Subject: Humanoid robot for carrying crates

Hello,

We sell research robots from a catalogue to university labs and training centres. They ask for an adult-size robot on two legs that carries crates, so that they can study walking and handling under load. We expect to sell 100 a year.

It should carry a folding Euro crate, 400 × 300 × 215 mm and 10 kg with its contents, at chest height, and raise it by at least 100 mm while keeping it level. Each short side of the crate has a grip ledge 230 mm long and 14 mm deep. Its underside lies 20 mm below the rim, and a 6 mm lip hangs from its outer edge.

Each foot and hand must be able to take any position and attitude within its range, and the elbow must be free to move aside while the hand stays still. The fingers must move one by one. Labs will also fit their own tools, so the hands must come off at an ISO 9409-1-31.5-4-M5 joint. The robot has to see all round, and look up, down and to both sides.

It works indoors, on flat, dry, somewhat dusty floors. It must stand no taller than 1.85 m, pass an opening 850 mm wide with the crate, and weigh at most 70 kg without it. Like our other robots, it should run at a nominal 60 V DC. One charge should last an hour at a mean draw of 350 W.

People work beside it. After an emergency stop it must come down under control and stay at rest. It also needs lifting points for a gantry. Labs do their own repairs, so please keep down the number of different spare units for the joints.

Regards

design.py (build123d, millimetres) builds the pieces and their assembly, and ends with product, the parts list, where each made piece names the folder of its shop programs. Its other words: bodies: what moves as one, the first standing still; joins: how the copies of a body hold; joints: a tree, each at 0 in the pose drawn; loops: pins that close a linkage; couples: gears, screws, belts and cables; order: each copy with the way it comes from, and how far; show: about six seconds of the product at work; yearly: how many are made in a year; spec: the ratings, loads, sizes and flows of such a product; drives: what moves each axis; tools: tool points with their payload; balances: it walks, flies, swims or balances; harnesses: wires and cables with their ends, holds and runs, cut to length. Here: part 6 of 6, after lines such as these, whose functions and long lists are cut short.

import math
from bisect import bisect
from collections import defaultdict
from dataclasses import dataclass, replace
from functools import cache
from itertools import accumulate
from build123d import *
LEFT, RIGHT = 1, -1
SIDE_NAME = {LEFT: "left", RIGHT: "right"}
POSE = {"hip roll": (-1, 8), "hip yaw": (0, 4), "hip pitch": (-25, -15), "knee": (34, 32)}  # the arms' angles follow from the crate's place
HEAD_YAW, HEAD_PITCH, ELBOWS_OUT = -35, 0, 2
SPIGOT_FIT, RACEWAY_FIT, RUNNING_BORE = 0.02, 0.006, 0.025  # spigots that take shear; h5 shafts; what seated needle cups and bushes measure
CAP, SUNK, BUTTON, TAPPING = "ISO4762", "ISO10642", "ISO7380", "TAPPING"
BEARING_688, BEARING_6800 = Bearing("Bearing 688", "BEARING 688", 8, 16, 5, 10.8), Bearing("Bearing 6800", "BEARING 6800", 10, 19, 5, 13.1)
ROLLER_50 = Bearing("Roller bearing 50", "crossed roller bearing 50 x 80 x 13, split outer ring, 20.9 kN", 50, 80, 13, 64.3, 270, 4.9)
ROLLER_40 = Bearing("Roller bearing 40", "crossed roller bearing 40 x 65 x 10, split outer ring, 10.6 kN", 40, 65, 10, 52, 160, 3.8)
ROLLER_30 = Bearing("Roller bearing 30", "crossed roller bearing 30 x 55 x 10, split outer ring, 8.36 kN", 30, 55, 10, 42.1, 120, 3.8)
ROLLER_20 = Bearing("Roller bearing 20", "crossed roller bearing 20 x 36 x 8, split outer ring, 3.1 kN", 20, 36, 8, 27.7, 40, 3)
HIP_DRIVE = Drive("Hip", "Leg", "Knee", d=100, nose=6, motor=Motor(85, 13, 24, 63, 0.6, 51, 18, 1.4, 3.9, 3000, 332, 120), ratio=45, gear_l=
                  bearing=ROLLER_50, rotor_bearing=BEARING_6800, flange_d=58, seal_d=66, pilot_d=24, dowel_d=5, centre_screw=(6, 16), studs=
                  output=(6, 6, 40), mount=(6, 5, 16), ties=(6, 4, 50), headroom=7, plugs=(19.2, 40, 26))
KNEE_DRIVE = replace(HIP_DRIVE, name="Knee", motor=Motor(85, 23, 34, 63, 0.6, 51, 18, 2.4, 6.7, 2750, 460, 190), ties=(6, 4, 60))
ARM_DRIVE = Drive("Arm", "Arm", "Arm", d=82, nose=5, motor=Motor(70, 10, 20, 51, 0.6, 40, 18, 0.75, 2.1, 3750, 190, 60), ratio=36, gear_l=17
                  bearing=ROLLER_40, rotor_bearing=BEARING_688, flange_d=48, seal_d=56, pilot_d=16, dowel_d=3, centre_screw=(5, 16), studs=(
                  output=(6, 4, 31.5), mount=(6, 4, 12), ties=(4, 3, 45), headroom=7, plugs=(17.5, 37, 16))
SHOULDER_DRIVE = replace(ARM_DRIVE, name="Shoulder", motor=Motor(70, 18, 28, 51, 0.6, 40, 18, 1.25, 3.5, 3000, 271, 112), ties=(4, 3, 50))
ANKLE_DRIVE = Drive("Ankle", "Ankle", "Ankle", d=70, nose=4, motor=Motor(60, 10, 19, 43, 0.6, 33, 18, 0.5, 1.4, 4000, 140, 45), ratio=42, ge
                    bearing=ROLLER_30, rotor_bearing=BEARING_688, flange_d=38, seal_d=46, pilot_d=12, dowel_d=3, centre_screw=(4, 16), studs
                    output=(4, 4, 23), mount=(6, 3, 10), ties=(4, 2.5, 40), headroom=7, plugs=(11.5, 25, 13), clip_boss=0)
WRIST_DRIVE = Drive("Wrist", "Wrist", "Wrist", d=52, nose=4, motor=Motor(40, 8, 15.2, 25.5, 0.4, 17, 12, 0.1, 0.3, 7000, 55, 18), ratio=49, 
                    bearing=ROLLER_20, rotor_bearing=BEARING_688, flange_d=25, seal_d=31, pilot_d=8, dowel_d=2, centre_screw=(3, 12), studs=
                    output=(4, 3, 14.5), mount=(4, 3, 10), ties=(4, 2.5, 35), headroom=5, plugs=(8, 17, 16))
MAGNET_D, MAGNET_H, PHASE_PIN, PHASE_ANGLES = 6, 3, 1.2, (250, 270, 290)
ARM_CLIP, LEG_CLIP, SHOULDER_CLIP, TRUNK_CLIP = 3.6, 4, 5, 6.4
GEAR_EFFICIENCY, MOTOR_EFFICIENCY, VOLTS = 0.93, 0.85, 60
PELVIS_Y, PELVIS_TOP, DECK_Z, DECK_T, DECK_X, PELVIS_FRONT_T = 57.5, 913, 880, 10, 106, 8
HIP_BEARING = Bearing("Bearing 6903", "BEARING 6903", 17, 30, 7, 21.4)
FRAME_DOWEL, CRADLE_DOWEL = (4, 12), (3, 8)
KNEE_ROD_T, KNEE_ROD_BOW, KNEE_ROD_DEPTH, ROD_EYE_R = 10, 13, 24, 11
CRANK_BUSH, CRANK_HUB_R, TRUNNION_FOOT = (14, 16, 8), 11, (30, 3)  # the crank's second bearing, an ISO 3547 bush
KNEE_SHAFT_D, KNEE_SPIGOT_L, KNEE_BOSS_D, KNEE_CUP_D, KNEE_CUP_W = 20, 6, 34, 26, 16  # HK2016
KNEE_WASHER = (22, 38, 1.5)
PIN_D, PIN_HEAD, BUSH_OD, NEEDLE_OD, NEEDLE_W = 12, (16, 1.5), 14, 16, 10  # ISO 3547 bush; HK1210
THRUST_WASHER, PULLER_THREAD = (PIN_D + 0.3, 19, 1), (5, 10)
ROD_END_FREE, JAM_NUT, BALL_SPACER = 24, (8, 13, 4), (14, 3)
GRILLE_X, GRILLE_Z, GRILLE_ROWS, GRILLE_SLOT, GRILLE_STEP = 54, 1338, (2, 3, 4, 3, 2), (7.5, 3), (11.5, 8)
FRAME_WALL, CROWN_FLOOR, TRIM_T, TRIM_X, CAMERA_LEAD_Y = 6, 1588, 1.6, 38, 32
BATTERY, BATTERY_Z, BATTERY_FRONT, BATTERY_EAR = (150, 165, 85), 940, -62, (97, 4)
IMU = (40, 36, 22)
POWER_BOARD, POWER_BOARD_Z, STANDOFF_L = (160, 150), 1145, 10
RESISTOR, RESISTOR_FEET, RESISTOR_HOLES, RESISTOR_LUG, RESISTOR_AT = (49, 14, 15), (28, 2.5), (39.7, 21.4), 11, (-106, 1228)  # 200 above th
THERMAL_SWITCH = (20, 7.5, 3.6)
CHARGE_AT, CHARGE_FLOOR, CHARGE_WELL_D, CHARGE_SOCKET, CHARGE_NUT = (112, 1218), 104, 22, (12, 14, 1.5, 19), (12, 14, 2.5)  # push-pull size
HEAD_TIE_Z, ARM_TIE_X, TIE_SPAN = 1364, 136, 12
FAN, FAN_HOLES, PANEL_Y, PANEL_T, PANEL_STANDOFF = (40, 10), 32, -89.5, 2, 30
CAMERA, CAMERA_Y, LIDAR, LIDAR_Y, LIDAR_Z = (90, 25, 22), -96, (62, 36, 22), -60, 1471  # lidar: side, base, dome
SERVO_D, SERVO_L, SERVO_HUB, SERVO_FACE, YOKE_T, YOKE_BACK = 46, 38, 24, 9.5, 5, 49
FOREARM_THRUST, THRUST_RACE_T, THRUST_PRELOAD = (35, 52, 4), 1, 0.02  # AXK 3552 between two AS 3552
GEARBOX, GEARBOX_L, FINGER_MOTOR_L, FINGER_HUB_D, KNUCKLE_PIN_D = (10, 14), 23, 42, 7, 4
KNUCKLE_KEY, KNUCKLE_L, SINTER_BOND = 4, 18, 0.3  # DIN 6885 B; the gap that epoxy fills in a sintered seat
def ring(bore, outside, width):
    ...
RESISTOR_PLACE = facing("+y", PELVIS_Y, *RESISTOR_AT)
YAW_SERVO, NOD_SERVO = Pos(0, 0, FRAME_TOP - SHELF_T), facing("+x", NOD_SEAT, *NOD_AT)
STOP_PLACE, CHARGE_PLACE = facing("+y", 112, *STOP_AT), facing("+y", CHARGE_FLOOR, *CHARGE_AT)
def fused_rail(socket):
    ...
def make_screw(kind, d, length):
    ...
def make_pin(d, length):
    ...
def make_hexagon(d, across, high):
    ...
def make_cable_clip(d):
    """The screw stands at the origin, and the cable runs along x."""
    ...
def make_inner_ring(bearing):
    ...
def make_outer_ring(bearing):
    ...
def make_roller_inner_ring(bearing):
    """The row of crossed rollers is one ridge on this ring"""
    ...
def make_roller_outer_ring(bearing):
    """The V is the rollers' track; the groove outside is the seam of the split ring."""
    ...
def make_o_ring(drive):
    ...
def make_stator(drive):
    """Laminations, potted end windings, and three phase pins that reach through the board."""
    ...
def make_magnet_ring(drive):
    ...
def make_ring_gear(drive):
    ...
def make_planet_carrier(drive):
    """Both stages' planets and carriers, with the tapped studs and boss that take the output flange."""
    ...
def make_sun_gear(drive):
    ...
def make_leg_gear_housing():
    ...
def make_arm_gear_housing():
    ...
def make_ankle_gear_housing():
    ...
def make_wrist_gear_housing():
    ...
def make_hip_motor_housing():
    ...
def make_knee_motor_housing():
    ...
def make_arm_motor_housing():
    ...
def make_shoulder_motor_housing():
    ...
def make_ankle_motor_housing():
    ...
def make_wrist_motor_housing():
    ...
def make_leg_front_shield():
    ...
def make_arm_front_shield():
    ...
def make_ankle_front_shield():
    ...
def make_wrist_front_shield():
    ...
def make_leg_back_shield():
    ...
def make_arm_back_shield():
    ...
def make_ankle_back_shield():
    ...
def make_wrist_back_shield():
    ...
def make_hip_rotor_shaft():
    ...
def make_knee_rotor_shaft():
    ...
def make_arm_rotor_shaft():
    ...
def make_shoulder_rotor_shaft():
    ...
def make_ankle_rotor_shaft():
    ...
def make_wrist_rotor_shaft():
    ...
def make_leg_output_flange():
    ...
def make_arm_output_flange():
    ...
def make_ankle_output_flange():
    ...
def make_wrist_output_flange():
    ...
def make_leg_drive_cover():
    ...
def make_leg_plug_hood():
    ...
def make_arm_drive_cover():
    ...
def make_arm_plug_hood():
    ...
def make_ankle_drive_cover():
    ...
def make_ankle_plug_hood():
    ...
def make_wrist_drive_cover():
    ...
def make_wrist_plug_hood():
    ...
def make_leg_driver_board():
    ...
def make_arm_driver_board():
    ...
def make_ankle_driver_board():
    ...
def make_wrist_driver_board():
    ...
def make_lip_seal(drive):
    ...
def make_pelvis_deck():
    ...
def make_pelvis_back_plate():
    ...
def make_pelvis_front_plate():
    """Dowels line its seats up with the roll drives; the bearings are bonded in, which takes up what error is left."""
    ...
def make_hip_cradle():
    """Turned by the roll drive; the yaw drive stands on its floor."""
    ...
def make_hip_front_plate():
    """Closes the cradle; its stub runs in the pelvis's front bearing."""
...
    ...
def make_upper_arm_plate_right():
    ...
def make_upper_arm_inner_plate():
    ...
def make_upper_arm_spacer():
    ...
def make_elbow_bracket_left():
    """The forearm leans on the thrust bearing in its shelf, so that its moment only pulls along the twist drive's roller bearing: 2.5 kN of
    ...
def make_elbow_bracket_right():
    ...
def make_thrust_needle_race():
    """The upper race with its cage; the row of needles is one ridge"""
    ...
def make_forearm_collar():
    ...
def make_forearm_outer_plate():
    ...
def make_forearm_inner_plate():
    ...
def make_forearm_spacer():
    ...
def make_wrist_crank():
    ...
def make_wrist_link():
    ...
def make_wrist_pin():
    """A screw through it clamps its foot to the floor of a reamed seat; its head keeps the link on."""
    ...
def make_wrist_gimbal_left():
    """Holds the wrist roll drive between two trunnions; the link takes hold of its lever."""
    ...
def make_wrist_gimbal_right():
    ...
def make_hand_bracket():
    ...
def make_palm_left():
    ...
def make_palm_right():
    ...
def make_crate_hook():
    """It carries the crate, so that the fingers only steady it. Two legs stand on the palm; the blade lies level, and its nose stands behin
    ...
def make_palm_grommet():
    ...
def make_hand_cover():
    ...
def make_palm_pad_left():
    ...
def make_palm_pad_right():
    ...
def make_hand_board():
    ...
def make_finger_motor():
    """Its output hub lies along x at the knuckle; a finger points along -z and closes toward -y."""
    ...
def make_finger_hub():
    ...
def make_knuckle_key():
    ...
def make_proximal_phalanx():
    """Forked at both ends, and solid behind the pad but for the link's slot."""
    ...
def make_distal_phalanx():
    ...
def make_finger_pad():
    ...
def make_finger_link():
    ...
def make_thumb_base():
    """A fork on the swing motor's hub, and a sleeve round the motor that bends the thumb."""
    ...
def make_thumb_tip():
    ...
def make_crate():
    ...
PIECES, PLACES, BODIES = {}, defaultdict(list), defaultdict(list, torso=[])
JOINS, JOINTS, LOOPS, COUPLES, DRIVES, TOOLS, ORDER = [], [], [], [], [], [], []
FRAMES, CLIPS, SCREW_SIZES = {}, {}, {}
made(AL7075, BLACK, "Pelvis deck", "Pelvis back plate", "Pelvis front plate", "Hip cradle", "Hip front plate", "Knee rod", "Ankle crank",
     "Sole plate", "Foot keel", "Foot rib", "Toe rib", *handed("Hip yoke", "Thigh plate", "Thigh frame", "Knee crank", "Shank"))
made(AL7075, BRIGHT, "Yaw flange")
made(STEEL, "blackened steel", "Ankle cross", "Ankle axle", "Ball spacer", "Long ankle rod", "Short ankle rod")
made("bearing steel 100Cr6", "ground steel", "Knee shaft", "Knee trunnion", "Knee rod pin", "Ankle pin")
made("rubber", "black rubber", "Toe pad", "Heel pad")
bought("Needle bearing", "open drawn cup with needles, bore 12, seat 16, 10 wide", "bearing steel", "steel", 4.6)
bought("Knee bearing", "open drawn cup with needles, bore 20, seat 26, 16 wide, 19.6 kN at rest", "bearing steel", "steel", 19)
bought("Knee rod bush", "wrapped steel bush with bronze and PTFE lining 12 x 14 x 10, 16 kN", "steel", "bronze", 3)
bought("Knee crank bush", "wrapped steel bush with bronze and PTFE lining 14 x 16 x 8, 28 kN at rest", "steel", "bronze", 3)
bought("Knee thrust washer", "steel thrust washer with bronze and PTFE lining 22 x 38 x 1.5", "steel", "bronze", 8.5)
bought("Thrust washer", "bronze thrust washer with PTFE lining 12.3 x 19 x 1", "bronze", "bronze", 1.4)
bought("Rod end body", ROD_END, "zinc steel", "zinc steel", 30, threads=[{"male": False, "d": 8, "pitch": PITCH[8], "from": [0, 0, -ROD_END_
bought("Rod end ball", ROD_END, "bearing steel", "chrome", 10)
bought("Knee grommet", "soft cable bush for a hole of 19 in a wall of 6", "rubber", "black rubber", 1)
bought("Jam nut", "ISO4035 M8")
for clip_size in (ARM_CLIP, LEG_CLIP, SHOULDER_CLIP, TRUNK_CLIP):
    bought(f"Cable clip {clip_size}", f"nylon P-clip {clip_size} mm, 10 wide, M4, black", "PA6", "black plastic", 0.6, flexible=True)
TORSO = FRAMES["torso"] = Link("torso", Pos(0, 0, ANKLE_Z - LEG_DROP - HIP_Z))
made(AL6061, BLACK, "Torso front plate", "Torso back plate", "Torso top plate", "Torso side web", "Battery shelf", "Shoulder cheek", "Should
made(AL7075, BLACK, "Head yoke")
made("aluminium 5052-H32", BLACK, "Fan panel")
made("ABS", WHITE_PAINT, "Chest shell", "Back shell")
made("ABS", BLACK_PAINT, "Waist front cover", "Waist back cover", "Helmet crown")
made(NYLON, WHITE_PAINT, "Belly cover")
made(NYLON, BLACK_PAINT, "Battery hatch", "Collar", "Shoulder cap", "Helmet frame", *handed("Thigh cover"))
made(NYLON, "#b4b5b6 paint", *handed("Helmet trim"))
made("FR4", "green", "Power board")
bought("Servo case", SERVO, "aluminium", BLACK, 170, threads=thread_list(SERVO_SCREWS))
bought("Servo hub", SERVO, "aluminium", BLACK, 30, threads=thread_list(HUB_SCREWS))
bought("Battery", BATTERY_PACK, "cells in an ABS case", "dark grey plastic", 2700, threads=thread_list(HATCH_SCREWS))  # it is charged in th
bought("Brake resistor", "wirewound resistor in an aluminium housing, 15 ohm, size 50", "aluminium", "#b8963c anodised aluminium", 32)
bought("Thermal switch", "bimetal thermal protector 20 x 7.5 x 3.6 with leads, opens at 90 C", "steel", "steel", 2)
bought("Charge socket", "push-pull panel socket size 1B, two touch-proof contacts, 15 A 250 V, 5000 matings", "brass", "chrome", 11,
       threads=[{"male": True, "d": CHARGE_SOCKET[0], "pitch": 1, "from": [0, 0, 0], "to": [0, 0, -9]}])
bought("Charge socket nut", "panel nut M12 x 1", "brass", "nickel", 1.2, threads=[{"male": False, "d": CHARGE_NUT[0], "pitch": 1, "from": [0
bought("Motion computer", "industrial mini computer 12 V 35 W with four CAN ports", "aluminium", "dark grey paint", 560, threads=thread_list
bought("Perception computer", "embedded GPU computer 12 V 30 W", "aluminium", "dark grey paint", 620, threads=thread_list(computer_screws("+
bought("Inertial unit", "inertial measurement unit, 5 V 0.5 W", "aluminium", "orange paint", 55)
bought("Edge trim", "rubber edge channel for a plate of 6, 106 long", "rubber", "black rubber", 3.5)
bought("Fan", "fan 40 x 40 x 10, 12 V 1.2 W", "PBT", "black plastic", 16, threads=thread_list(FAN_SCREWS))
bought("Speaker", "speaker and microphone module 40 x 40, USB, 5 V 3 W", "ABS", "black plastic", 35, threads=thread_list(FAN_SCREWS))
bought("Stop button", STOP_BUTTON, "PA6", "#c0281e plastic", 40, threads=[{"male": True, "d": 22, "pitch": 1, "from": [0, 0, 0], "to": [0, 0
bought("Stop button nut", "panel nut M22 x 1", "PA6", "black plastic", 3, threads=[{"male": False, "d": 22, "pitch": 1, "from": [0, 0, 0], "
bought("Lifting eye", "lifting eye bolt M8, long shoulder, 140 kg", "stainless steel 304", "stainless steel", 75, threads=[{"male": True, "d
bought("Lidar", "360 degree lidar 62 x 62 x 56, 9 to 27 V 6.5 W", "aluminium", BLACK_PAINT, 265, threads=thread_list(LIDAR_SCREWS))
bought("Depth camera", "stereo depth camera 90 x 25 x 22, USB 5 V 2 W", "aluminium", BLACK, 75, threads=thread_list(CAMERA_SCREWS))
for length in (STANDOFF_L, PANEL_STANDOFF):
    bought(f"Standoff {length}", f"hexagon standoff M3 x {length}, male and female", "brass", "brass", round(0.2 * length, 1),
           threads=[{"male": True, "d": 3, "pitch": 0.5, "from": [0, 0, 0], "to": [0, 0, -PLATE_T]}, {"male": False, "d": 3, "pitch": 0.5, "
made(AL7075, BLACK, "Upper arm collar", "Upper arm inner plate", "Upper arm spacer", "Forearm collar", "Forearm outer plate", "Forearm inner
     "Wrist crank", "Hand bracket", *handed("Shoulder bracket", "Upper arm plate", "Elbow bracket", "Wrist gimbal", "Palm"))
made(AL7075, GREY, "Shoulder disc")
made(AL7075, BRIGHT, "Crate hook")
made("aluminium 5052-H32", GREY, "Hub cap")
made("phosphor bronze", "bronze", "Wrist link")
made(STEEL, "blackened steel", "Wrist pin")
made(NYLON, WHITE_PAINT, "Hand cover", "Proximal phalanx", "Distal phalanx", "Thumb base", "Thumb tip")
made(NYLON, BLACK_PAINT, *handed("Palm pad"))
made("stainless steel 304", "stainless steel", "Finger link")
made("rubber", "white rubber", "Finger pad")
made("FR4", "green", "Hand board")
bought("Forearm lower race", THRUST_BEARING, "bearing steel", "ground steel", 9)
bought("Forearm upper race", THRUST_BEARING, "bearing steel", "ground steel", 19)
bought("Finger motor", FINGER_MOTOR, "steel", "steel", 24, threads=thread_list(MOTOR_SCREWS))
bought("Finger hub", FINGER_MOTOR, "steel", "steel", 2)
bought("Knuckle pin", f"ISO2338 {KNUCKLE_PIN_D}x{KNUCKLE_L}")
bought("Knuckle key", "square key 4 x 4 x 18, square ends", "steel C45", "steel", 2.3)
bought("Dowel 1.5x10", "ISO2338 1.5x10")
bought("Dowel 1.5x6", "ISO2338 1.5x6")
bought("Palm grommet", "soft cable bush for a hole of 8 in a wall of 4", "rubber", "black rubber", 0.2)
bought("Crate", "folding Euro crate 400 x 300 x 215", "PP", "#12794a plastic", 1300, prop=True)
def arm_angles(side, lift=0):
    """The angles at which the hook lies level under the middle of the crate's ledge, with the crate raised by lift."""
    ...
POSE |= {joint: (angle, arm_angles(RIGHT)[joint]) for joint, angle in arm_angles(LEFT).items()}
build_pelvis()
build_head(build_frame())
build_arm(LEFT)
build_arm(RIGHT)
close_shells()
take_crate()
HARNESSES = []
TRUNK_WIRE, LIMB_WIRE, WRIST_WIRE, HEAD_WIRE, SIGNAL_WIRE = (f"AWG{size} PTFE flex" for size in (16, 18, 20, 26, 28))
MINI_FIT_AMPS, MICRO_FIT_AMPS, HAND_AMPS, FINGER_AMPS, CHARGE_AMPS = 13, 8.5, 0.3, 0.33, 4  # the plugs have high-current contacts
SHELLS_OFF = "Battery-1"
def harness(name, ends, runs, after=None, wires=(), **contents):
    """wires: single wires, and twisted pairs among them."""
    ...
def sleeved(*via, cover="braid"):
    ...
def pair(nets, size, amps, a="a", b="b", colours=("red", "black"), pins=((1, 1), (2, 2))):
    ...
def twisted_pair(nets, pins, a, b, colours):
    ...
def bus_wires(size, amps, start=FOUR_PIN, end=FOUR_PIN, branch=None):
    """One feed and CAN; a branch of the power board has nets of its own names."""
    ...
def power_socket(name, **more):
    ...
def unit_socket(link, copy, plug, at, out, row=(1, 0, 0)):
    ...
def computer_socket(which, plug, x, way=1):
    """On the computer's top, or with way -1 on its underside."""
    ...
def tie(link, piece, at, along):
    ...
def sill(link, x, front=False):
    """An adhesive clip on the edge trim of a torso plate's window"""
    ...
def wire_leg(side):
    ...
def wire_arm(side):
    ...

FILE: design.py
def wire_torso():
    at = TORSO.point
    top = BATTERY_Z + 3 + BATTERY[2]
    harness("battery lead", {"a": power_socket("battery"), "b": unit_socket(TORSO, "Battery-1", "XT60", (0, 92, top), (0, 0, 1))},
            [["a", 85, at(8, 108, 1072), "b"]], SHELLS_OFF, wires=pair(("GND", "VBAT"), "AWG12 silicone", 30, colours=("black", "red")))
    harness("battery data lead", {"a": power_socket("battery data"), "b": unit_socket(TORSO, "Battery-1", "JST GH 2", (34, 92, top), (0, 0, 1))},
            [sleeved("a", 65, at(34, 98, 1066), "b", cover="twisted")], SHELLS_OFF, wires=pair(("CANH4", "CANL4"), SIGNAL_WIRE, 0.05, colours=("yellow", "green")))
    resistor = TORSO.at(RESISTOR_PLACE)
    lugs = {lug: unit_socket(resistor, "Brake resistor-1", "solder", (sign * (RESISTOR[0] / 2 + RESISTOR_LUG - 2), 0, RESISTOR[2] / 2 + 1.5), (0, 0, 1)) for lug, sign in (("b", -1), ("c", 1))}
    switch = {**unit_socket(resistor, "Thermal switch-1", "lead", (THERMAL_SWITCH[0] / 2, 0, RESISTOR[2] + THERMAL_SWITCH[2] / 2), (1, 0, 0), (0, 1, 0)), "pitch": 2}
    harness("brake resistor lead", {"a": power_socket("brake"), **lugs, "d": switch},
            [["a", 55, at(-76, 98, 1164), "y"], ["y", 48, at(-78, 90, 1222), "b"], ["y", 95, at(-100, 92, 1214), at(-132, 84, 1224), "c"], ["y", 85, at(-104, 86, 1212), at(-128, 78, 1218), "d"]], SHELLS_OFF,
            holds={"y": {"at": at(-82, 92, 1196), "along": [0, 0, 1]}},
            wires=[["V_BRAKE", "a.1", "b.1", f"{WRIST_WIRE} red", 1.8], ["BRAKE", "a.3", "c.1", f"{WRIST_WIRE} blue", 1.8],
                   *pair(("WATCH", "COOL"), HEAD_WIRE, 0.01, b="d", colours=("white", "white"), pins=((2, 1), (4, 2)))])
    harness("charge lead", {"a": power_socket("charge"), "b": {**unit_socket(TORSO.at(CHARGE_PLACE), "Charge socket-1", "solder", (0, 0, -CHARGE_SOCKET[3]), (0, 0, -1)), "pitch": 3}},
            [sleeved("a", 185, at(84, 96, 1150), at(112, 70, 1160), at(126, 56, 1186), at(114, 66, 1212), "b")], SHELLS_OFF, wires=pair(("GND", "V_CHARGE"), "AWG20 silicone", CHARGE_AMPS, colours=("black", "red")))
    for which, x, rail, length in (("Motion", 33, "+12V_A", 44), ("Perception", -33, "+12V_C", 105)):
        harness(f"{which.lower()} computer supply", {"a": power_socket(which.lower()), "b": computer_socket(which, "Micro-Fit 2x1", x * 4 / 3)},
                [["a", 70, at(x, 98, 1226), "s", length, "b"]], SHELLS_OFF, holds={"s": sill(TORSO, 0.8 * x)}, wires=pair((rail, "GND"), "AWG20 silicone", 3))
    harness("bus lead", {"a": power_socket("buses"), "b": computer_socket("Motion", "JST XH 8", 14)}, [{"via": ["a", 130, at(14, 94, 1228), at(14, 55, 1244), "b"], "cover": "twisted"}], SHELLS_OFF,
            wires=[wire for k in range(1, 5) for wire in pair((f"CANH{k}", f"CANL{k}"), SIGNAL_WIRE, 0.05, colours=("yellow", "green"), pins=((2 * k - 1,) * 2, (2 * k,) * 2))])
    harness("stop lead", {"a": power_socket("stop"), "b": unit_socket(TORSO.at(STOP_PLACE), "Stop button-1", "JST XH 4", (0, -11, -22), (0, -1, 0))},
            [sleeved("a", 170, at(-6, 104, 1225), at(20, 110, 1265), "b")], SHELLS_OFF,
            wires=[wire for k in (1, 2) for wire in pair((f"FEED{k}", f"STOP{k}"), "AWG24 silicone", 0.01, colours=("orange", "brown"), pins=((2 * k - 1,) * 2, (2 * k,) * 2))])
    for fan, name, side in (("Fan-1", "right fan", RIGHT), ("Fan-2", "left fan", LEFT)):
        body = replace(TORSO, side=side)
        harness(f"{name} lead", {"a": power_socket(name), "b": {**unit_socket(body, fan, "lead", (GRILLE_X, PANEL_Y + 8, GRILLE_Z - FAN[0] / 2), (0, 0, -1)), "pitch": 1.3}},
                [["a", 60, body.point(44, 90, 1226), "s", 125, body.point(34, 0, 1246), "f", 110, body.point(50, -78, 1250), "b"]], SHELLS_OFF, holds={"s": sill(body, 41), "f": sill(body, 41, True)},
                wires=pair((fused_rail(name), "GND"), "AWG26 silicone", 0.1))
    harness("speaker lead", {"a": computer_socket("Perception", "JST GH 4", 0), "b": unit_socket(TORSO, "Speaker-1", "JST GH 4", (0, PANEL_Y + 11, GRILLE_Z - FAN[0] / 2), (0, 0, -1))},
            [["a", 130, at(0, -55, 1262), "b"]], SHELLS_OFF, cables=[{"kind": "USB cable", "d": 3, "from": "a", "to": "b", "amps": 0.5}])
    harness("inertial unit lead", {"a": computer_socket("Motion", "JST GH 4", 48, -1), "b": unit_socket(TORSO, "Inertial unit-1", "JST GH 4", (IMU[0] / 2, 0, DECK_Z + DECK_T + 15), (1, 0, 0), (0, 1, 0))},
            [["a", 95, at(74, 40, 1050), "t", 176, at(83, 32, 975), at(84.5, 12, 938), at(72, 4, 914), "b"]], SHELLS_OFF, holds={"t": tie(TORSO, "Torso back plate", (89, 49, 1010), (0, 0, -1))},
            cables=[{"kind": "USB cable", "d": 3, "from": "a", "to": "b", "amps": 0.1}])
    harness("network lead", {"a": computer_socket("Motion", "JST GH 8", -20, -1), "b": computer_socket("Perception", "JST GH 8", -20, -1)},
            [["a", 110, at(-20, 0, 1046), "b"]], SHELLS_OFF, cables=[{"kind": "Cat6", "d": 3.8, "from": "a", "to": "b"}])

def wire_head():
    at, neck, head = TORSO.point, FRAMES["neck"], FRAMES["head"]
    yaw_in, yaw_out = (unit_socket(TORSO.at(YAW_SERVO), "Servo case-1", "Micro-Fit 2x2", (x, 0, -SERVO_L), (0, 0, -1)) for x in (10, -10))
    harness("neck yaw lead", {"a": power_socket("neck"), "b": yaw_in}, [sleeved("a", 85, at(2, 102, 1220), "s", 125, at(6, 20, 1250), "b")], SHELLS_OFF, holds={"s": sill(TORSO, 3)},
            wires=bus_wires(HEAD_WIRE, 1, branch="neck"))
    harness("neck pitch lead", {"a": yaw_out, "b": unit_socket(neck.at(NOD_SERVO), "Servo case-2", "Micro-Fit 2x2", (10, 0, -SERVO_L), (0, 0, -1))},
            [sleeved("a", 125, at(-4, 26, 1306), at(0, 62, 1335), "t", 212, at(0, 62, 1420), neck.point(-30, 78, 1465), neck.point(-48, 46, 1488), "b")], SHELLS_OFF,
            holds={"t": tie(TORSO, "Torso back plate", (0, 60, HEAD_TIE_Z), (0, 0, 1))}, wires=bus_wires(HEAD_WIRE, 0.5))
    harness("lidar lead", {"a": power_socket("lidar"), "n": computer_socket("Perception", "JST GH 4", -20), "b": unit_socket(head, "Lidar-1", "JST GH 6", (-14, LIDAR_Y + LIDAR[0] / 2, LIDAR_Z + 10), (0, 1, 0))},
            [["a", 170, at(-20, 92, 1235), at(-14, 66, 1320), "t"], ["n", 210, at(-22, -10, 1270), at(-14, 56, 1325), "t"],
             sleeved("t", 225, at(-12, 64, 1420), neck.point(-62, 66, 1452), head.point(-56, 6, 1470), "b")], SHELLS_OFF,
            holds={"t": tie(TORSO, "Torso back plate", (-TIE_SPAN, 60, HEAD_TIE_Z), (0, 0, 1))},
            wires=pair((fused_rail("lidar"), "GND"), HEAD_WIRE, 0.55) + twisted_pair(("TX+", "TX-"), ((1, 3), (2, 4)), "n", "b", ("orange", "white"))
            + twisted_pair(("RX+", "RX-"), ((3, 5), (4, 6)), "n", "b", ("green", "grey")))
    harness("camera lead", {"a": computer_socket("Perception", "USB-C", 24), "b": unit_socket(head, "Depth camera-1", "mould", (0, CAMERA_Y + CAMERA[1] / 2, CROWN_FLOOR + 10), (0, 1, 0))},
            [["a", 195, at(26, -5, 1280), at(16, 56, 1322), "t", 390, at(12, 64, 1420), neck.point(0, 92, 1480), head.point(0, 72, 1548), head.point(0, CAMERA_LEAD_Y, CROWN_FLOOR), head.point(0, -20, 1604), "b"]],
            SHELLS_OFF, holds={"t": tie(TORSO, "Torso back plate", (TIE_SPAN, 60, HEAD_TIE_Z), (0, 0, 1))}, cables=[{"kind": "USB robot cable", "d": 3, "from": "a", "to": "b", "amps": 0.4}])


for limb_side in (LEFT, RIGHT):
    wire_leg(limb_side)
    wire_arm(limb_side)
wire_torso()
wire_head()

LIFT, THUMB_GRIP = 120, -8
STRIDE = {"hip roll": 3, "hip yaw": 8, "hip pitch": -23, "knee": 32, "ankle pitch": -9, "ankle roll": 3}


def lifted(share):
    arms = {f"{name} {joint}": round(angle - POSE[joint][side == RIGHT], 3) for side, name in SIDE_NAME.items() for joint, angle in arm_angles(side, share * LIFT).items()}
    return arms | {f"{name} thumb": share * THUMB_GRIP for name in SIDE_NAME.values()}


def stride(name, share):
    return {f"{name} {joint}": share * angle for joint, angle in STRIDE.items()}


SHOW = [{"move": {**stride("left", 1), **lifted(0.5), "neck yaw": -HEAD_YAW / 2, "neck pitch": 8}, "seconds": 1.3},
        {"move": {**stride("left", 0), **lifted(1), "neck yaw": -HEAD_YAW}, "seconds": 1.3},
        {"move": {**stride("right", 1), **lifted(0.5), "neck yaw": 60, "neck pitch": 0}, "seconds": 1.3},
        {"move": {**stride("right", 0), **lifted(0), "neck yaw": 85}, "seconds": 1.3}]


def copies(piece, part):
    return [place * part for place in PLACES[piece]]


if __name__ == "__main__":
    assembly = Compound(children=[
        *copies("Pelvis deck", make_pelvis_deck()),  # Pelvis deck
        *copies("Pelvis back plate", make_pelvis_back_plate()),  # Pelvis back plate
        *copies("Leg gear housing", make_leg_gear_housing()),  # Leg gear housing
        *copies("Leg output flange", make_leg_output_flange()),  # Leg output flange
        *copies("Leg front shield", make_leg_front_shield()),  # Leg front shield
        *copies("Hip rotor shaft", make_hip_rotor_shaft()),  # Hip rotor shaft
        *copies("Hip motor housing", make_hip_motor_housing()),  # Hip motor housing
        *copies("Leg back shield", make_leg_back_shield()),  # Leg back shield
        *copies("Leg driver board", make_leg_driver_board()),  # Leg driver board
        *copies("Leg drive cover", make_leg_drive_cover()),  # Leg drive cover
        *copies("Leg plug hood", make_leg_plug_hood()),  # Leg plug hood
        *copies("Hip cradle", make_hip_cradle()),  # Hip cradle
        *copies("Arm gear housing", make_arm_gear_housing()),  # Arm gear housing
        *copies("Arm output flange", make_arm_output_flange()),  # Arm output flange
        *copies("Arm front shield", make_arm_front_shield()),  # Arm front shield
        *copies("Arm rotor shaft", make_arm_rotor_shaft()),  # Arm rotor shaft
        *copies("Arm motor housing", make_arm_motor_housing()),  # Arm motor housing
        *copies("Arm back shield", make_arm_back_shield()),  # Arm back shield
        *copies("Arm driver board", make_arm_driver_board()),  # Arm driver board
        *copies("Arm drive cover", make_arm_drive_cover()),  # Arm drive cover
        *copies("Arm plug hood", make_arm_plug_hood()),  # Arm plug hood
        *copies("Hip front plate", make_hip_front_plate()),  # Hip front plate
        *copies("Yaw flange", make_yaw_flange()),  # Yaw flange
        *copies("Hip yoke left", make_hip_yoke_left()),  # Hip yoke left
        *copies("Shank left", make_shank_left()),  # Shank left
        *copies("Knee shaft", make_knee_shaft()),  # Knee shaft
        *copies("Ankle cross", make_ankle_cross()),  # Ankle cross
        *copies("Foot keel", make_foot_keel()),  # Foot keel
        *copies("Ankle axle", make_ankle_axle()),  # Ankle axle
        *copies("Sole plate", make_sole_plate()),  # Sole plate
        *copies("Foot rib", make_foot_rib()),  # Foot rib
        *copies("Toe rib", make_toe_rib()),  # Toe rib
        *copies("Toe pad", make_toe_pad()),  # Toe pad
        *copies("Heel pad", make_heel_pad()),  # Heel pad
        *copies("Ankle pin", make_ankle_pin()),  # Ankle pin
        *copies("Ankle gear housing", make_ankle_gear_housing()),  # Ankle gear housing
        *copies("Ankle output flange", make_ankle_output_flange()),  # Ankle output flange
        *copies("Ankle front shield", make_ankle_front_shield()),  # Ankle front shield
        *copies("Ankle rotor shaft", make_ankle_rotor_shaft()),  # Ankle rotor shaft
        *copies("Ankle motor housing", make_ankle_motor_housing()),  # Ankle motor housing
        *copies("Ankle back shield", make_ankle_back_shield()),  # Ankle back shield
        *copies("Ankle driver board", make_ankle_driver_board()),  # Ankle driver board
        *copies("Ankle drive cover", make_ankle_drive_cover()),  # Ankle drive cover
        *copies("Ankle plug hood", make_ankle_plug_hood()),  # Ankle plug hood
        *copies("Ankle crank", make_ankle_crank()),  # Ankle crank
        *copies("Ball spacer", make_ball_spacer()),  # Ball spacer
        *copies("Short ankle rod", make_short_ankle_rod()),  # Short ankle rod
        *copies("Long ankle rod", make_long_ankle_rod()),  # Long ankle rod
        *copies("Thigh frame left", make_thigh_frame_left()),  # Thigh frame left
        *copies("Knee rotor shaft", make_knee_rotor_shaft()),  # Knee rotor shaft
        *copies("Knee motor housing", make_knee_motor_housing()),  # Knee motor housing
        *copies("Knee crank left", make_knee_crank_left()),  # Knee crank left
        *copies("Knee rod", make_knee_rod()),  # Knee rod
        *copies("Knee rod pin", make_knee_rod_pin()),  # Knee rod pin
        *copies("Knee trunnion", make_knee_trunnion()),  # Knee trunnion
        *copies("Thigh plate left", make_thigh_plate_left()),  # Thigh plate left
        *copies("Thigh cover left", make_thigh_cover_left()),  # Thigh cover left
        *copies("Hip yoke right", make_hip_yoke_right()),  # Hip yoke right
        *copies("Shank right", make_shank_right()),  # Shank right
        *copies("Thigh frame right", make_thigh_frame_right()),  # Thigh frame right
        *copies("Knee crank right", make_knee_crank_right()),  # Knee crank right
        *copies("Thigh plate right", make_thigh_plate_right()),  # Thigh plate right
        *copies("Thigh cover right", make_thigh_cover_right()),  # Thigh cover right
        *copies("Pelvis front plate", make_pelvis_front_plate()),  # Pelvis front plate
        *copies("Torso back plate", make_torso_back_plate()),  # Torso back plate
        *copies("Torso front plate", make_torso_front_plate()),  # Torso front plate
        *copies("Battery shelf", make_battery_shelf()),  # Battery shelf
        *copies("Torso top plate", make_torso_top_plate()),  # Torso top plate
        *copies("Shoulder cheek", make_shoulder_cheek()),  # Shoulder cheek
        *copies("Torso side web", make_torso_side_web()),  # Torso side web
        *copies("Power board", make_power_board()),  # Power board
        *copies("Fan panel", make_fan_panel()),  # Fan panel
        *copies("Collar", make_collar()),  # Collar
        *copies("Neck post", make_neck_post()),  # Neck post
        *copies("Neck bracket", make_neck_bracket()),  # Neck bracket
        *copies("Head yoke", make_head_yoke()),  # Head yoke
        *copies("Nod cap", make_nod_cap()),  # Nod cap
        *copies("Helmet frame", make_helmet_frame()),  # Helmet frame
        *copies("Helmet crown", make_helmet_crown()),  # Helmet crown
        *copies("Helmet trim left", make_helmet_trim_left()),  # Helmet trim left
        *copies("Helmet trim right", make_helmet_trim_right()),  # Helmet trim right
        *copies("Shoulder cup", make_shoulder_cup()),  # Shoulder cup
        *copies("Shoulder rotor shaft", make_shoulder_rotor_shaft()),  # Shoulder rotor shaft
        *copies("Shoulder motor housing", make_shoulder_motor_housing()),  # Shoulder motor housing
        *copies("Shoulder cap", make_shoulder_cap()),  # Shoulder cap
        *copies("Shoulder bracket left", make_shoulder_bracket_left()),  # Shoulder bracket left
        *copies("Upper arm collar", make_upper_arm_collar()),  # Upper arm collar
        *copies("Upper arm plate left", make_upper_arm_plate_left()),  # Upper arm plate left
        *copies("Upper arm spacer", make_upper_arm_spacer()),  # Upper arm spacer
        *copies("Upper arm inner plate", make_upper_arm_inner_plate()),  # Upper arm inner plate
        *copies("Shoulder disc", make_shoulder_disc()),  # Shoulder disc
        *copies("Hub cap", make_hub_cap()),  # Hub cap
        *copies("Forearm collar", make_forearm_collar()),  # Forearm collar
        *copies("Wrist gear housing", make_wrist_gear_housing()),  # Wrist gear housing
        *copies("Wrist output flange", make_wrist_output_flange()),  # Wrist output flange
        *copies("Wrist front shield", make_wrist_front_shield()),  # Wrist front shield
        *copies("Wrist rotor shaft", make_wrist_rotor_shaft()),  # Wrist rotor shaft
        *copies("Wrist motor housing", make_wrist_motor_housing()),  # Wrist motor housing
        *copies("Wrist back shield", make_wrist_back_shield()),  # Wrist back shield
        *copies("Wrist driver board", make_wrist_driver_board()),  # Wrist driver board
        *copies("Wrist drive cover", make_wrist_drive_cover()),  # Wrist drive cover
        *copies("Wrist plug hood", make_wrist_plug_hood()),  # Wrist plug hood
        *copies("Forearm outer plate", make_forearm_outer_plate()),  # Forearm outer plate
        *copies("Wrist crank", make_wrist_crank()),  # Wrist crank
        *copies("Forearm spacer", make_forearm_spacer()),  # Forearm spacer
        *copies("Wrist gimbal left", make_wrist_gimbal_left()),  # Wrist gimbal left
        *copies("Forearm inner plate", make_forearm_inner_plate()),  # Forearm inner plate
        *copies("Wrist link", make_wrist_link()),  # Wrist link
        *copies("Wrist pin", make_wrist_pin()),  # Wrist pin
        *copies("Palm left", make_palm_left()),  # Palm left
        *copies("Thumb base", make_thumb_base()),  # Thumb base
        *copies("Thumb tip", make_thumb_tip()),  # Thumb tip
        *copies("Palm pad left", make_palm_pad_left()),  # Palm pad left
        *copies("Crate hook", make_crate_hook()),  # Crate hook
        *copies("Distal phalanx", make_distal_phalanx()),  # Distal phalanx
        *copies("Finger link", make_finger_link()),  # Finger link
        *copies("Proximal phalanx", make_proximal_phalanx()),  # Proximal phalanx
        *copies("Finger pad", make_finger_pad()),  # Finger pad
        *copies("Hand board", make_hand_board()),  # Hand board
        *copies("Hand cover", make_hand_cover()),  # Hand cover
        *copies("Hand bracket", make_hand_bracket()),  # Hand bracket
        *copies("Elbow bracket left", make_elbow_bracket_left()),  # Elbow bracket left
        *copies("Shoulder bracket right", make_shoulder_bracket_right()),  # Shoulder bracket right
        *copies("Upper arm plate right", make_upper_arm_plate_right()),  # Upper arm plate right
        *copies("Wrist gimbal right", make_wrist_gimbal_right()),  # Wrist gimbal right
        *copies("Palm right", make_palm_right()),  # Palm right
        *copies("Palm pad right", make_palm_pad_right()),  # Palm pad right
        *copies("Elbow bracket right", make_elbow_bracket_right()),  # Elbow bracket right
        *copies("Back shell", make_back_shell()),  # Back shell
        *copies("Waist back cover", make_waist_back_cover()),  # Waist back cover
        *copies("Battery hatch", make_battery_hatch()),  # Battery hatch
        *copies("Chest shell", make_chest_shell()),  # Chest shell
        *copies("Waist front cover", make_waist_front_cover()),  # Waist front cover
        *copies("Belly cover", make_belly_cover()),  # Belly cover
        *copies("Roller bearing 50 outer ring", make_roller_outer_ring(ROLLER_50)),  # Roller bearing 50 outer ring
        *copies("Roller bearing 50 inner ring", make_roller_inner_ring(ROLLER_50)),  # Roller bearing 50 inner ring
        *copies("Leg lip seal", make_lip_seal(HIP_DRIVE)),  # Leg lip seal
        *copies("Leg O-ring", make_o_ring(HIP_DRIVE)),  # Leg O-ring
        *copies("Dowel 5x12", make_pin(5, 12)),  # Dowel 5x12
        *copies("Dowel 4x12", make_pin(*FRAME_DOWEL)),  # Dowel 4x12
        *copies("Bearing 6800 outer ring", make_outer_ring(BEARING_6800)),  # Bearing 6800 outer ring
        *copies("Bearing 6800 inner ring", make_inner_ring(BEARING_6800)),  # Bearing 6800 inner ring
        *copies("Hip magnet ring", make_magnet_ring(HIP_DRIVE)),  # Hip magnet ring
        *copies("Encoder magnet", make_pin(MAGNET_D, MAGNET_H)),  # Encoder magnet
        *copies("Hip stator", make_stator(HIP_DRIVE)),  # Hip stator
        *copies("Roller bearing 40 outer ring", make_roller_outer_ring(ROLLER_40)),  # Roller bearing 40 outer ring
        *copies("Roller bearing 40 inner ring", make_roller_inner_ring(ROLLER_40)),  # Roller bearing 40 inner ring
        *copies("Arm lip seal", make_lip_seal(ARM_DRIVE)),  # Arm lip seal
        *copies("Arm O-ring", make_o_ring(ARM_DRIVE)),  # Arm O-ring
        *copies("Arm ring gear", make_ring_gear(ARM_DRIVE)),  # Arm ring gear
        *copies("Arm planet carrier", make_planet_carrier(ARM_DRIVE)),  # Arm planet carrier
        *copies("Arm sun gear", make_sun_gear(ARM_DRIVE)),  # Arm sun gear
        *copies("Dowel 3x8", make_pin(3, 8)),  # Dowel 3x8
        *copies("Bearing 688 outer ring", make_outer_ring(BEARING_688)),  # Bearing 688 outer ring
        *copies("Bearing 688 inner ring", make_inner_ring(BEARING_688)),  # Bearing 688 inner ring
        *copies("Arm magnet ring", make_magnet_ring(ARM_DRIVE)),  # Arm magnet ring
        *copies("Arm stator", make_stator(ARM_DRIVE)),  # Arm stator
        *copies("Shoulder magnet ring", make_magnet_ring(SHOULDER_DRIVE)),  # Shoulder magnet ring
        *copies("Shoulder stator", make_stator(SHOULDER_DRIVE)),  # Shoulder stator
        *copies("Knee bearing", ring(KNEE_SHAFT_D + RUNNING_BORE, KNEE_CUP_D, KNEE_CUP_W)),  # Knee bearing
        *copies("Knee thrust washer", ring(*KNEE_WASHER)),  # Knee thrust washer
        *copies("Knee rod bush", wrapped_bush(PIN_D, BUSH_OD, KNEE_ROD_T)),  # Knee rod bush
        *copies("Knee crank bush", wrapped_bush(*CRANK_BUSH)),  # Knee crank bush
        *copies("Needle bearing", ring(PIN_D + RUNNING_BORE, NEEDLE_OD, NEEDLE_W)),  # Needle bearing
        *copies("Thrust washer", ring(*THRUST_WASHER)),  # Thrust washer
        *copies("Roller bearing 30 outer ring", make_roller_outer_ring(ROLLER_30)),  # Roller bearing 30 outer ring
        *copies("Roller bearing 30 inner ring", make_roller_inner_ring(ROLLER_30)),  # Roller bearing 30 inner ring
        *copies("Ankle lip seal", make_lip_seal(ANKLE_DRIVE)),  # Ankle lip seal
        *copies("Ankle O-ring", make_o_ring(ANKLE_DRIVE)),  # Ankle O-ring
        *copies("Ankle ring gear", make_ring_gear(ANKLE_DRIVE)),  # Ankle ring gear
        *copies("Ankle planet carrier", make_planet_carrier(ANKLE_DRIVE)),  # Ankle planet carrier
        *copies("Ankle sun gear", make_sun_gear(ANKLE_DRIVE)),  # Ankle sun gear
        *copies("Ankle magnet ring", make_magnet_ring(ANKLE_DRIVE)),  # Ankle magnet ring
        *copies("Ankle stator", make_stator(ANKLE_DRIVE)),  # Ankle stator
        *copies("Jam nut", make_hexagon(*JAM_NUT)),  # Jam nut
        *copies("Rod end body", make_rod_end_body()),  # Rod end body
        *copies("Rod end ball", make_rod_end_ball()),  # Rod end ball
        *copies("Knee grommet", make_knee_grommet()),  # Knee grommet
        *copies("Knee ring gear", make_ring_gear(KNEE_DRIVE)),  # Knee ring gear
        *copies("Knee planet carrier", make_planet_carrier(KNEE_DRIVE)),  # Knee planet carrier
        *copies("Knee sun gear", make_sun_gear(KNEE_DRIVE)),  # Knee sun gear
        *copies("Knee magnet ring", make_magnet_ring(KNEE_DRIVE)),  # Knee magnet ring
        *copies("Knee stator", make_stator(KNEE_DRIVE)),  # Knee stator
        *copies("Bearing 6903 outer ring", make_outer_ring(HIP_BEARING)),  # Bearing 6903 outer ring
        *copies("Bearing 6903 inner ring", make_inner_ring(HIP_BEARING)),  # Bearing 6903 inner ring
        *copies("Inertial unit", make_inertial_unit()),  # Inertial unit
        *copies("Edge trim", make_edge_trim()),  # Edge trim
        *copies("Servo case", make_servo_case()),  # Servo case
        *copies("Servo hub", make_servo_hub()),  # Servo hub
        *copies("Lifting eye", make_lifting_eye()),  # Lifting eye
        *copies("Motion computer", make_computer()),  # Motion computer
        *copies("Perception computer", make_computer()),  # Perception computer
        *copies("Standoff 10", make_standoff(STANDOFF_L)),  # Standoff 10
        *copies("Standoff 30", make_standoff(PANEL_STANDOFF)),  # Standoff 30
        *copies("Fan", make_fan()),  # Fan
        *copies("Speaker", make_speaker()),  # Speaker
        *copies("Lidar", make_lidar()),  # Lidar
        *copies("Depth camera", make_depth_camera()),  # Depth camera
        *copies("Roller bearing 20 outer ring", make_roller_outer_ring(ROLLER_20)),  # Roller bearing 20 outer ring
        *copies("Roller bearing 20 inner ring", make_roller_inner_ring(ROLLER_20)),  # Roller bearing 20 inner ring
        *copies("Wrist lip seal", make_lip_seal(WRIST_DRIVE)),  # Wrist lip seal
        *copies("Wrist O-ring", make_o_ring(WRIST_DRIVE)),  # Wrist O-ring
        *copies("Wrist ring gear", make_ring_gear(WRIST_DRIVE)),  # Wrist ring gear
        *copies("Wrist planet carrier", make_planet_carrier(WRIST_DRIVE)),  # Wrist planet carrier
        *copies("Wrist sun gear", make_sun_gear(WRIST_DRIVE)),  # Wrist sun gear
        *copies("Dowel 2x6", make_pin(2, 6)),  # Dowel 2x6
        *copies("Wrist magnet ring", make_magnet_ring(WRIST_DRIVE)),  # Wrist magnet ring
        *copies("Wrist stator", make_stator(WRIST_DRIVE)),  # Wrist stator
        *copies("Forearm lower race", ring(*FOREARM_THRUST[:2], THRUST_RACE_T)),  # Forearm lower race
        *copies("Forearm upper race", make_thrust_needle_race()),  # Forearm upper race
        *copies("Palm grommet", make_palm_grommet()),  # Palm grommet
        *copies("Finger motor", make_finger_motor()),  # Finger motor
        *copies("Finger hub", make_finger_hub()),  # Finger hub
        *copies("Knuckle pin", make_pin(KNUCKLE_PIN_D, KNUCKLE_L)),  # Knuckle pin
        *copies("Knuckle key", make_knuckle_key()),  # Knuckle key
        *copies("Dowel 1.5x6", make_pin(1.5, 6)),  # Dowel 1.5x6
        *copies("Dowel 1.5x10", make_pin(1.5, 10)),  # Dowel 1.5x10
        *copies("Battery", make_battery()),  # Battery
        *copies("Brake resistor", make_brake_resistor()),  # Brake resistor
        *copies("Thermal switch", make_thermal_switch()),  # Thermal switch
        *copies("Charge socket", make_charge_socket()),  # Charge socket

        *copies("Charge socket nut", make_hexagon(*CHARGE_NUT)),  # Charge socket nut
        *copies("Cable clip 3.6", make_cable_clip(ARM_CLIP)),  # Cable clip 3.6
        *copies("Cable clip 4", make_cable_clip(LEG_CLIP)),  # Cable clip 4
        *copies("Cable clip 5", make_cable_clip(SHOULDER_CLIP)),  # Cable clip 5
        *copies("Cable clip 6.4", make_cable_clip(TRUNK_CLIP)),  # Cable clip 6.4
        *copies("Stop button", make_stop_button()),  # Stop button
        *copies("Stop button nut", make_hexagon(22, 27, 5)),  # Stop button nut
        *copies("Crate", make_crate()),  # Crate
        *copies("Countersunk screw M3x8", make_screw(SUNK, 3, 8)),  # Countersunk screw M3x8
        *copies("Countersunk screw M3x10", make_screw(SUNK, 3, 10)),  # Countersunk screw M3x10
        *copies("Countersunk screw M3x12", make_screw(SUNK, 3, 12)),  # Countersunk screw M3x12
        *copies("Countersunk screw M4x10", make_screw(SUNK, 4, 10)),  # Countersunk screw M4x10
        *copies("Countersunk screw M4x12", make_screw(SUNK, 4, 12)),  # Countersunk screw M4x12
        *copies("Countersunk screw M4x14", make_screw(SUNK, 4, 14)),  # Countersunk screw M4x14
        *copies("Countersunk screw M4x16", make_screw(SUNK, 4, 16)),  # Countersunk screw M4x16
        *copies("Countersunk screw M4x18", make_screw(SUNK, 4, 18)),  # Countersunk screw M4x18
        *copies("Countersunk screw M5x16", make_screw(SUNK, 5, 16)),  # Countersunk screw M5x16
        *copies("Countersunk screw M5x45", make_screw(SUNK, 5, 45)),  # Countersunk screw M5x45
        *copies("Countersunk screw M6x16", make_screw(SUNK, 6, 16)),  # Countersunk screw M6x16
        *copies("Countersunk screw M6x18", make_screw(SUNK, 6, 18)),  # Countersunk screw M6x18
        *copies("Countersunk screw M6x30", make_screw(SUNK, 6, 30)),  # Countersunk screw M6x30
        *copies("Countersunk screw M6x50", make_screw(SUNK, 6, 50)),  # Countersunk screw M6x50
        *copies("Cap screw M2x6", make_screw(CAP, 2, 6)),  # Cap screw M2x6
        *copies("Cap screw M2x8", make_screw(CAP, 2, 8)),  # Cap screw M2x8
        *copies("Cap screw M2.5x12", make_screw(CAP, 2.5, 12)),  # Cap screw M2.5x12
        *copies("Cap screw M2.5x35", make_screw(CAP, 2.5, 35)),  # Cap screw M2.5x35
        *copies("Cap screw M2.5x40", make_screw(CAP, 2.5, 40)),  # Cap screw M2.5x40
        *copies("Cap screw M3x10", make_screw(CAP, 3, 10)),  # Cap screw M3x10
        *copies("Cap screw M3x12", make_screw(CAP, 3, 12)),  # Cap screw M3x12
        *copies("Cap screw M3x16", make_screw(CAP, 3, 16)),  # Cap screw M3x16
        *copies("Cap screw M3x45", make_screw(CAP, 3, 45)),  # Cap screw M3x45
        *copies("Cap screw M3x50", make_screw(CAP, 3, 50)),  # Cap screw M3x50
        *copies("Cap screw M4x8", make_screw(CAP, 4, 8)),  # Cap screw M4x8
        *copies("Cap screw M4x10", make_screw(CAP, 4, 10)),  # Cap screw M4x10
        *copies("Cap screw M4x12", make_screw(CAP, 4, 12)),  # Cap screw M4x12
        *copies("Cap screw M4x16", make_screw(CAP, 4, 16)),  # Cap screw M4x16
        *copies("Cap screw M4x50", make_screw(CAP, 4, 50)),  # Cap screw M4x50
        *copies("Cap screw M4x60", make_screw(CAP, 4, 60)),  # Cap screw M4x60
        *copies("Cap screw M5x12", make_screw(CAP, 5, 12)),  # Cap screw M5x12
        *copies("Cap screw M5x14", make_screw(CAP, 5, 14)),  # Cap screw M5x14
        *copies("Cap screw M5x16", make_screw(CAP, 5, 16)),  # Cap screw M5x16
        *copies("Cap screw M5x20", make_screw(CAP, 5, 20)),  # Cap screw M5x20
        *copies("Cap screw M6x16", make_screw(CAP, 6, 16)),  # Cap screw M6x16
        *copies("Cap screw M6x18", make_screw(CAP, 6, 18)),  # Cap screw M6x18
        *copies("Cap screw M8x30", make_screw(CAP, 8, 30)),  # Cap screw M8x30
        *copies("Button screw M3x6", make_screw(BUTTON, 3, 6)),  # Button screw M3x6
        *copies("Button screw M3x8", make_screw(BUTTON, 3, 8)),  # Button screw M3x8
        *copies("Button screw M3x10", make_screw(BUTTON, 3, 10)),  # Button screw M3x10
        *copies("Button screw M3x12", make_screw(BUTTON, 3, 12)),  # Button screw M3x12
        *copies("Button screw M4x6", make_screw(BUTTON, 4, 6)),  # Button screw M4x6
        *copies("Button screw M4x8", make_screw(BUTTON, 4, 8)),  # Button screw M4x8
        *copies("Button screw M4x16", make_screw(BUTTON, 4, 16)),  # Button screw M4x16
        *copies("Button screw M6x12", make_screw(BUTTON, 6, 12)),  # Button screw M6x12
        *copies("Button screw M6x16", make_screw(BUTTON, 6, 16)),  # Button screw M6x16
        *copies("Tapping screw 2.2x9.5", make_screw(TAPPING, 2.2, 9.5)),  # Tapping screw 2.2x9.5
    ])

product = {
    "name": "Bipedal humanoid carrying a crate",
    "yearly": 100,
    "pieces": PIECES, "bodies": dict(BODIES), "joins": JOINS, "joints": JOINTS, "loops": LOOPS, "couples": COUPLES,
    "drives": DRIVES, "tools": TOOLS, "balances": True,
    "order": ORDER, "harnesses": HARNESSES, "show": SHOW,
    "spec": {"grams": 55000 + 1300, "volts": VOLTS, "watts": 350, "run_hours": 1},
}
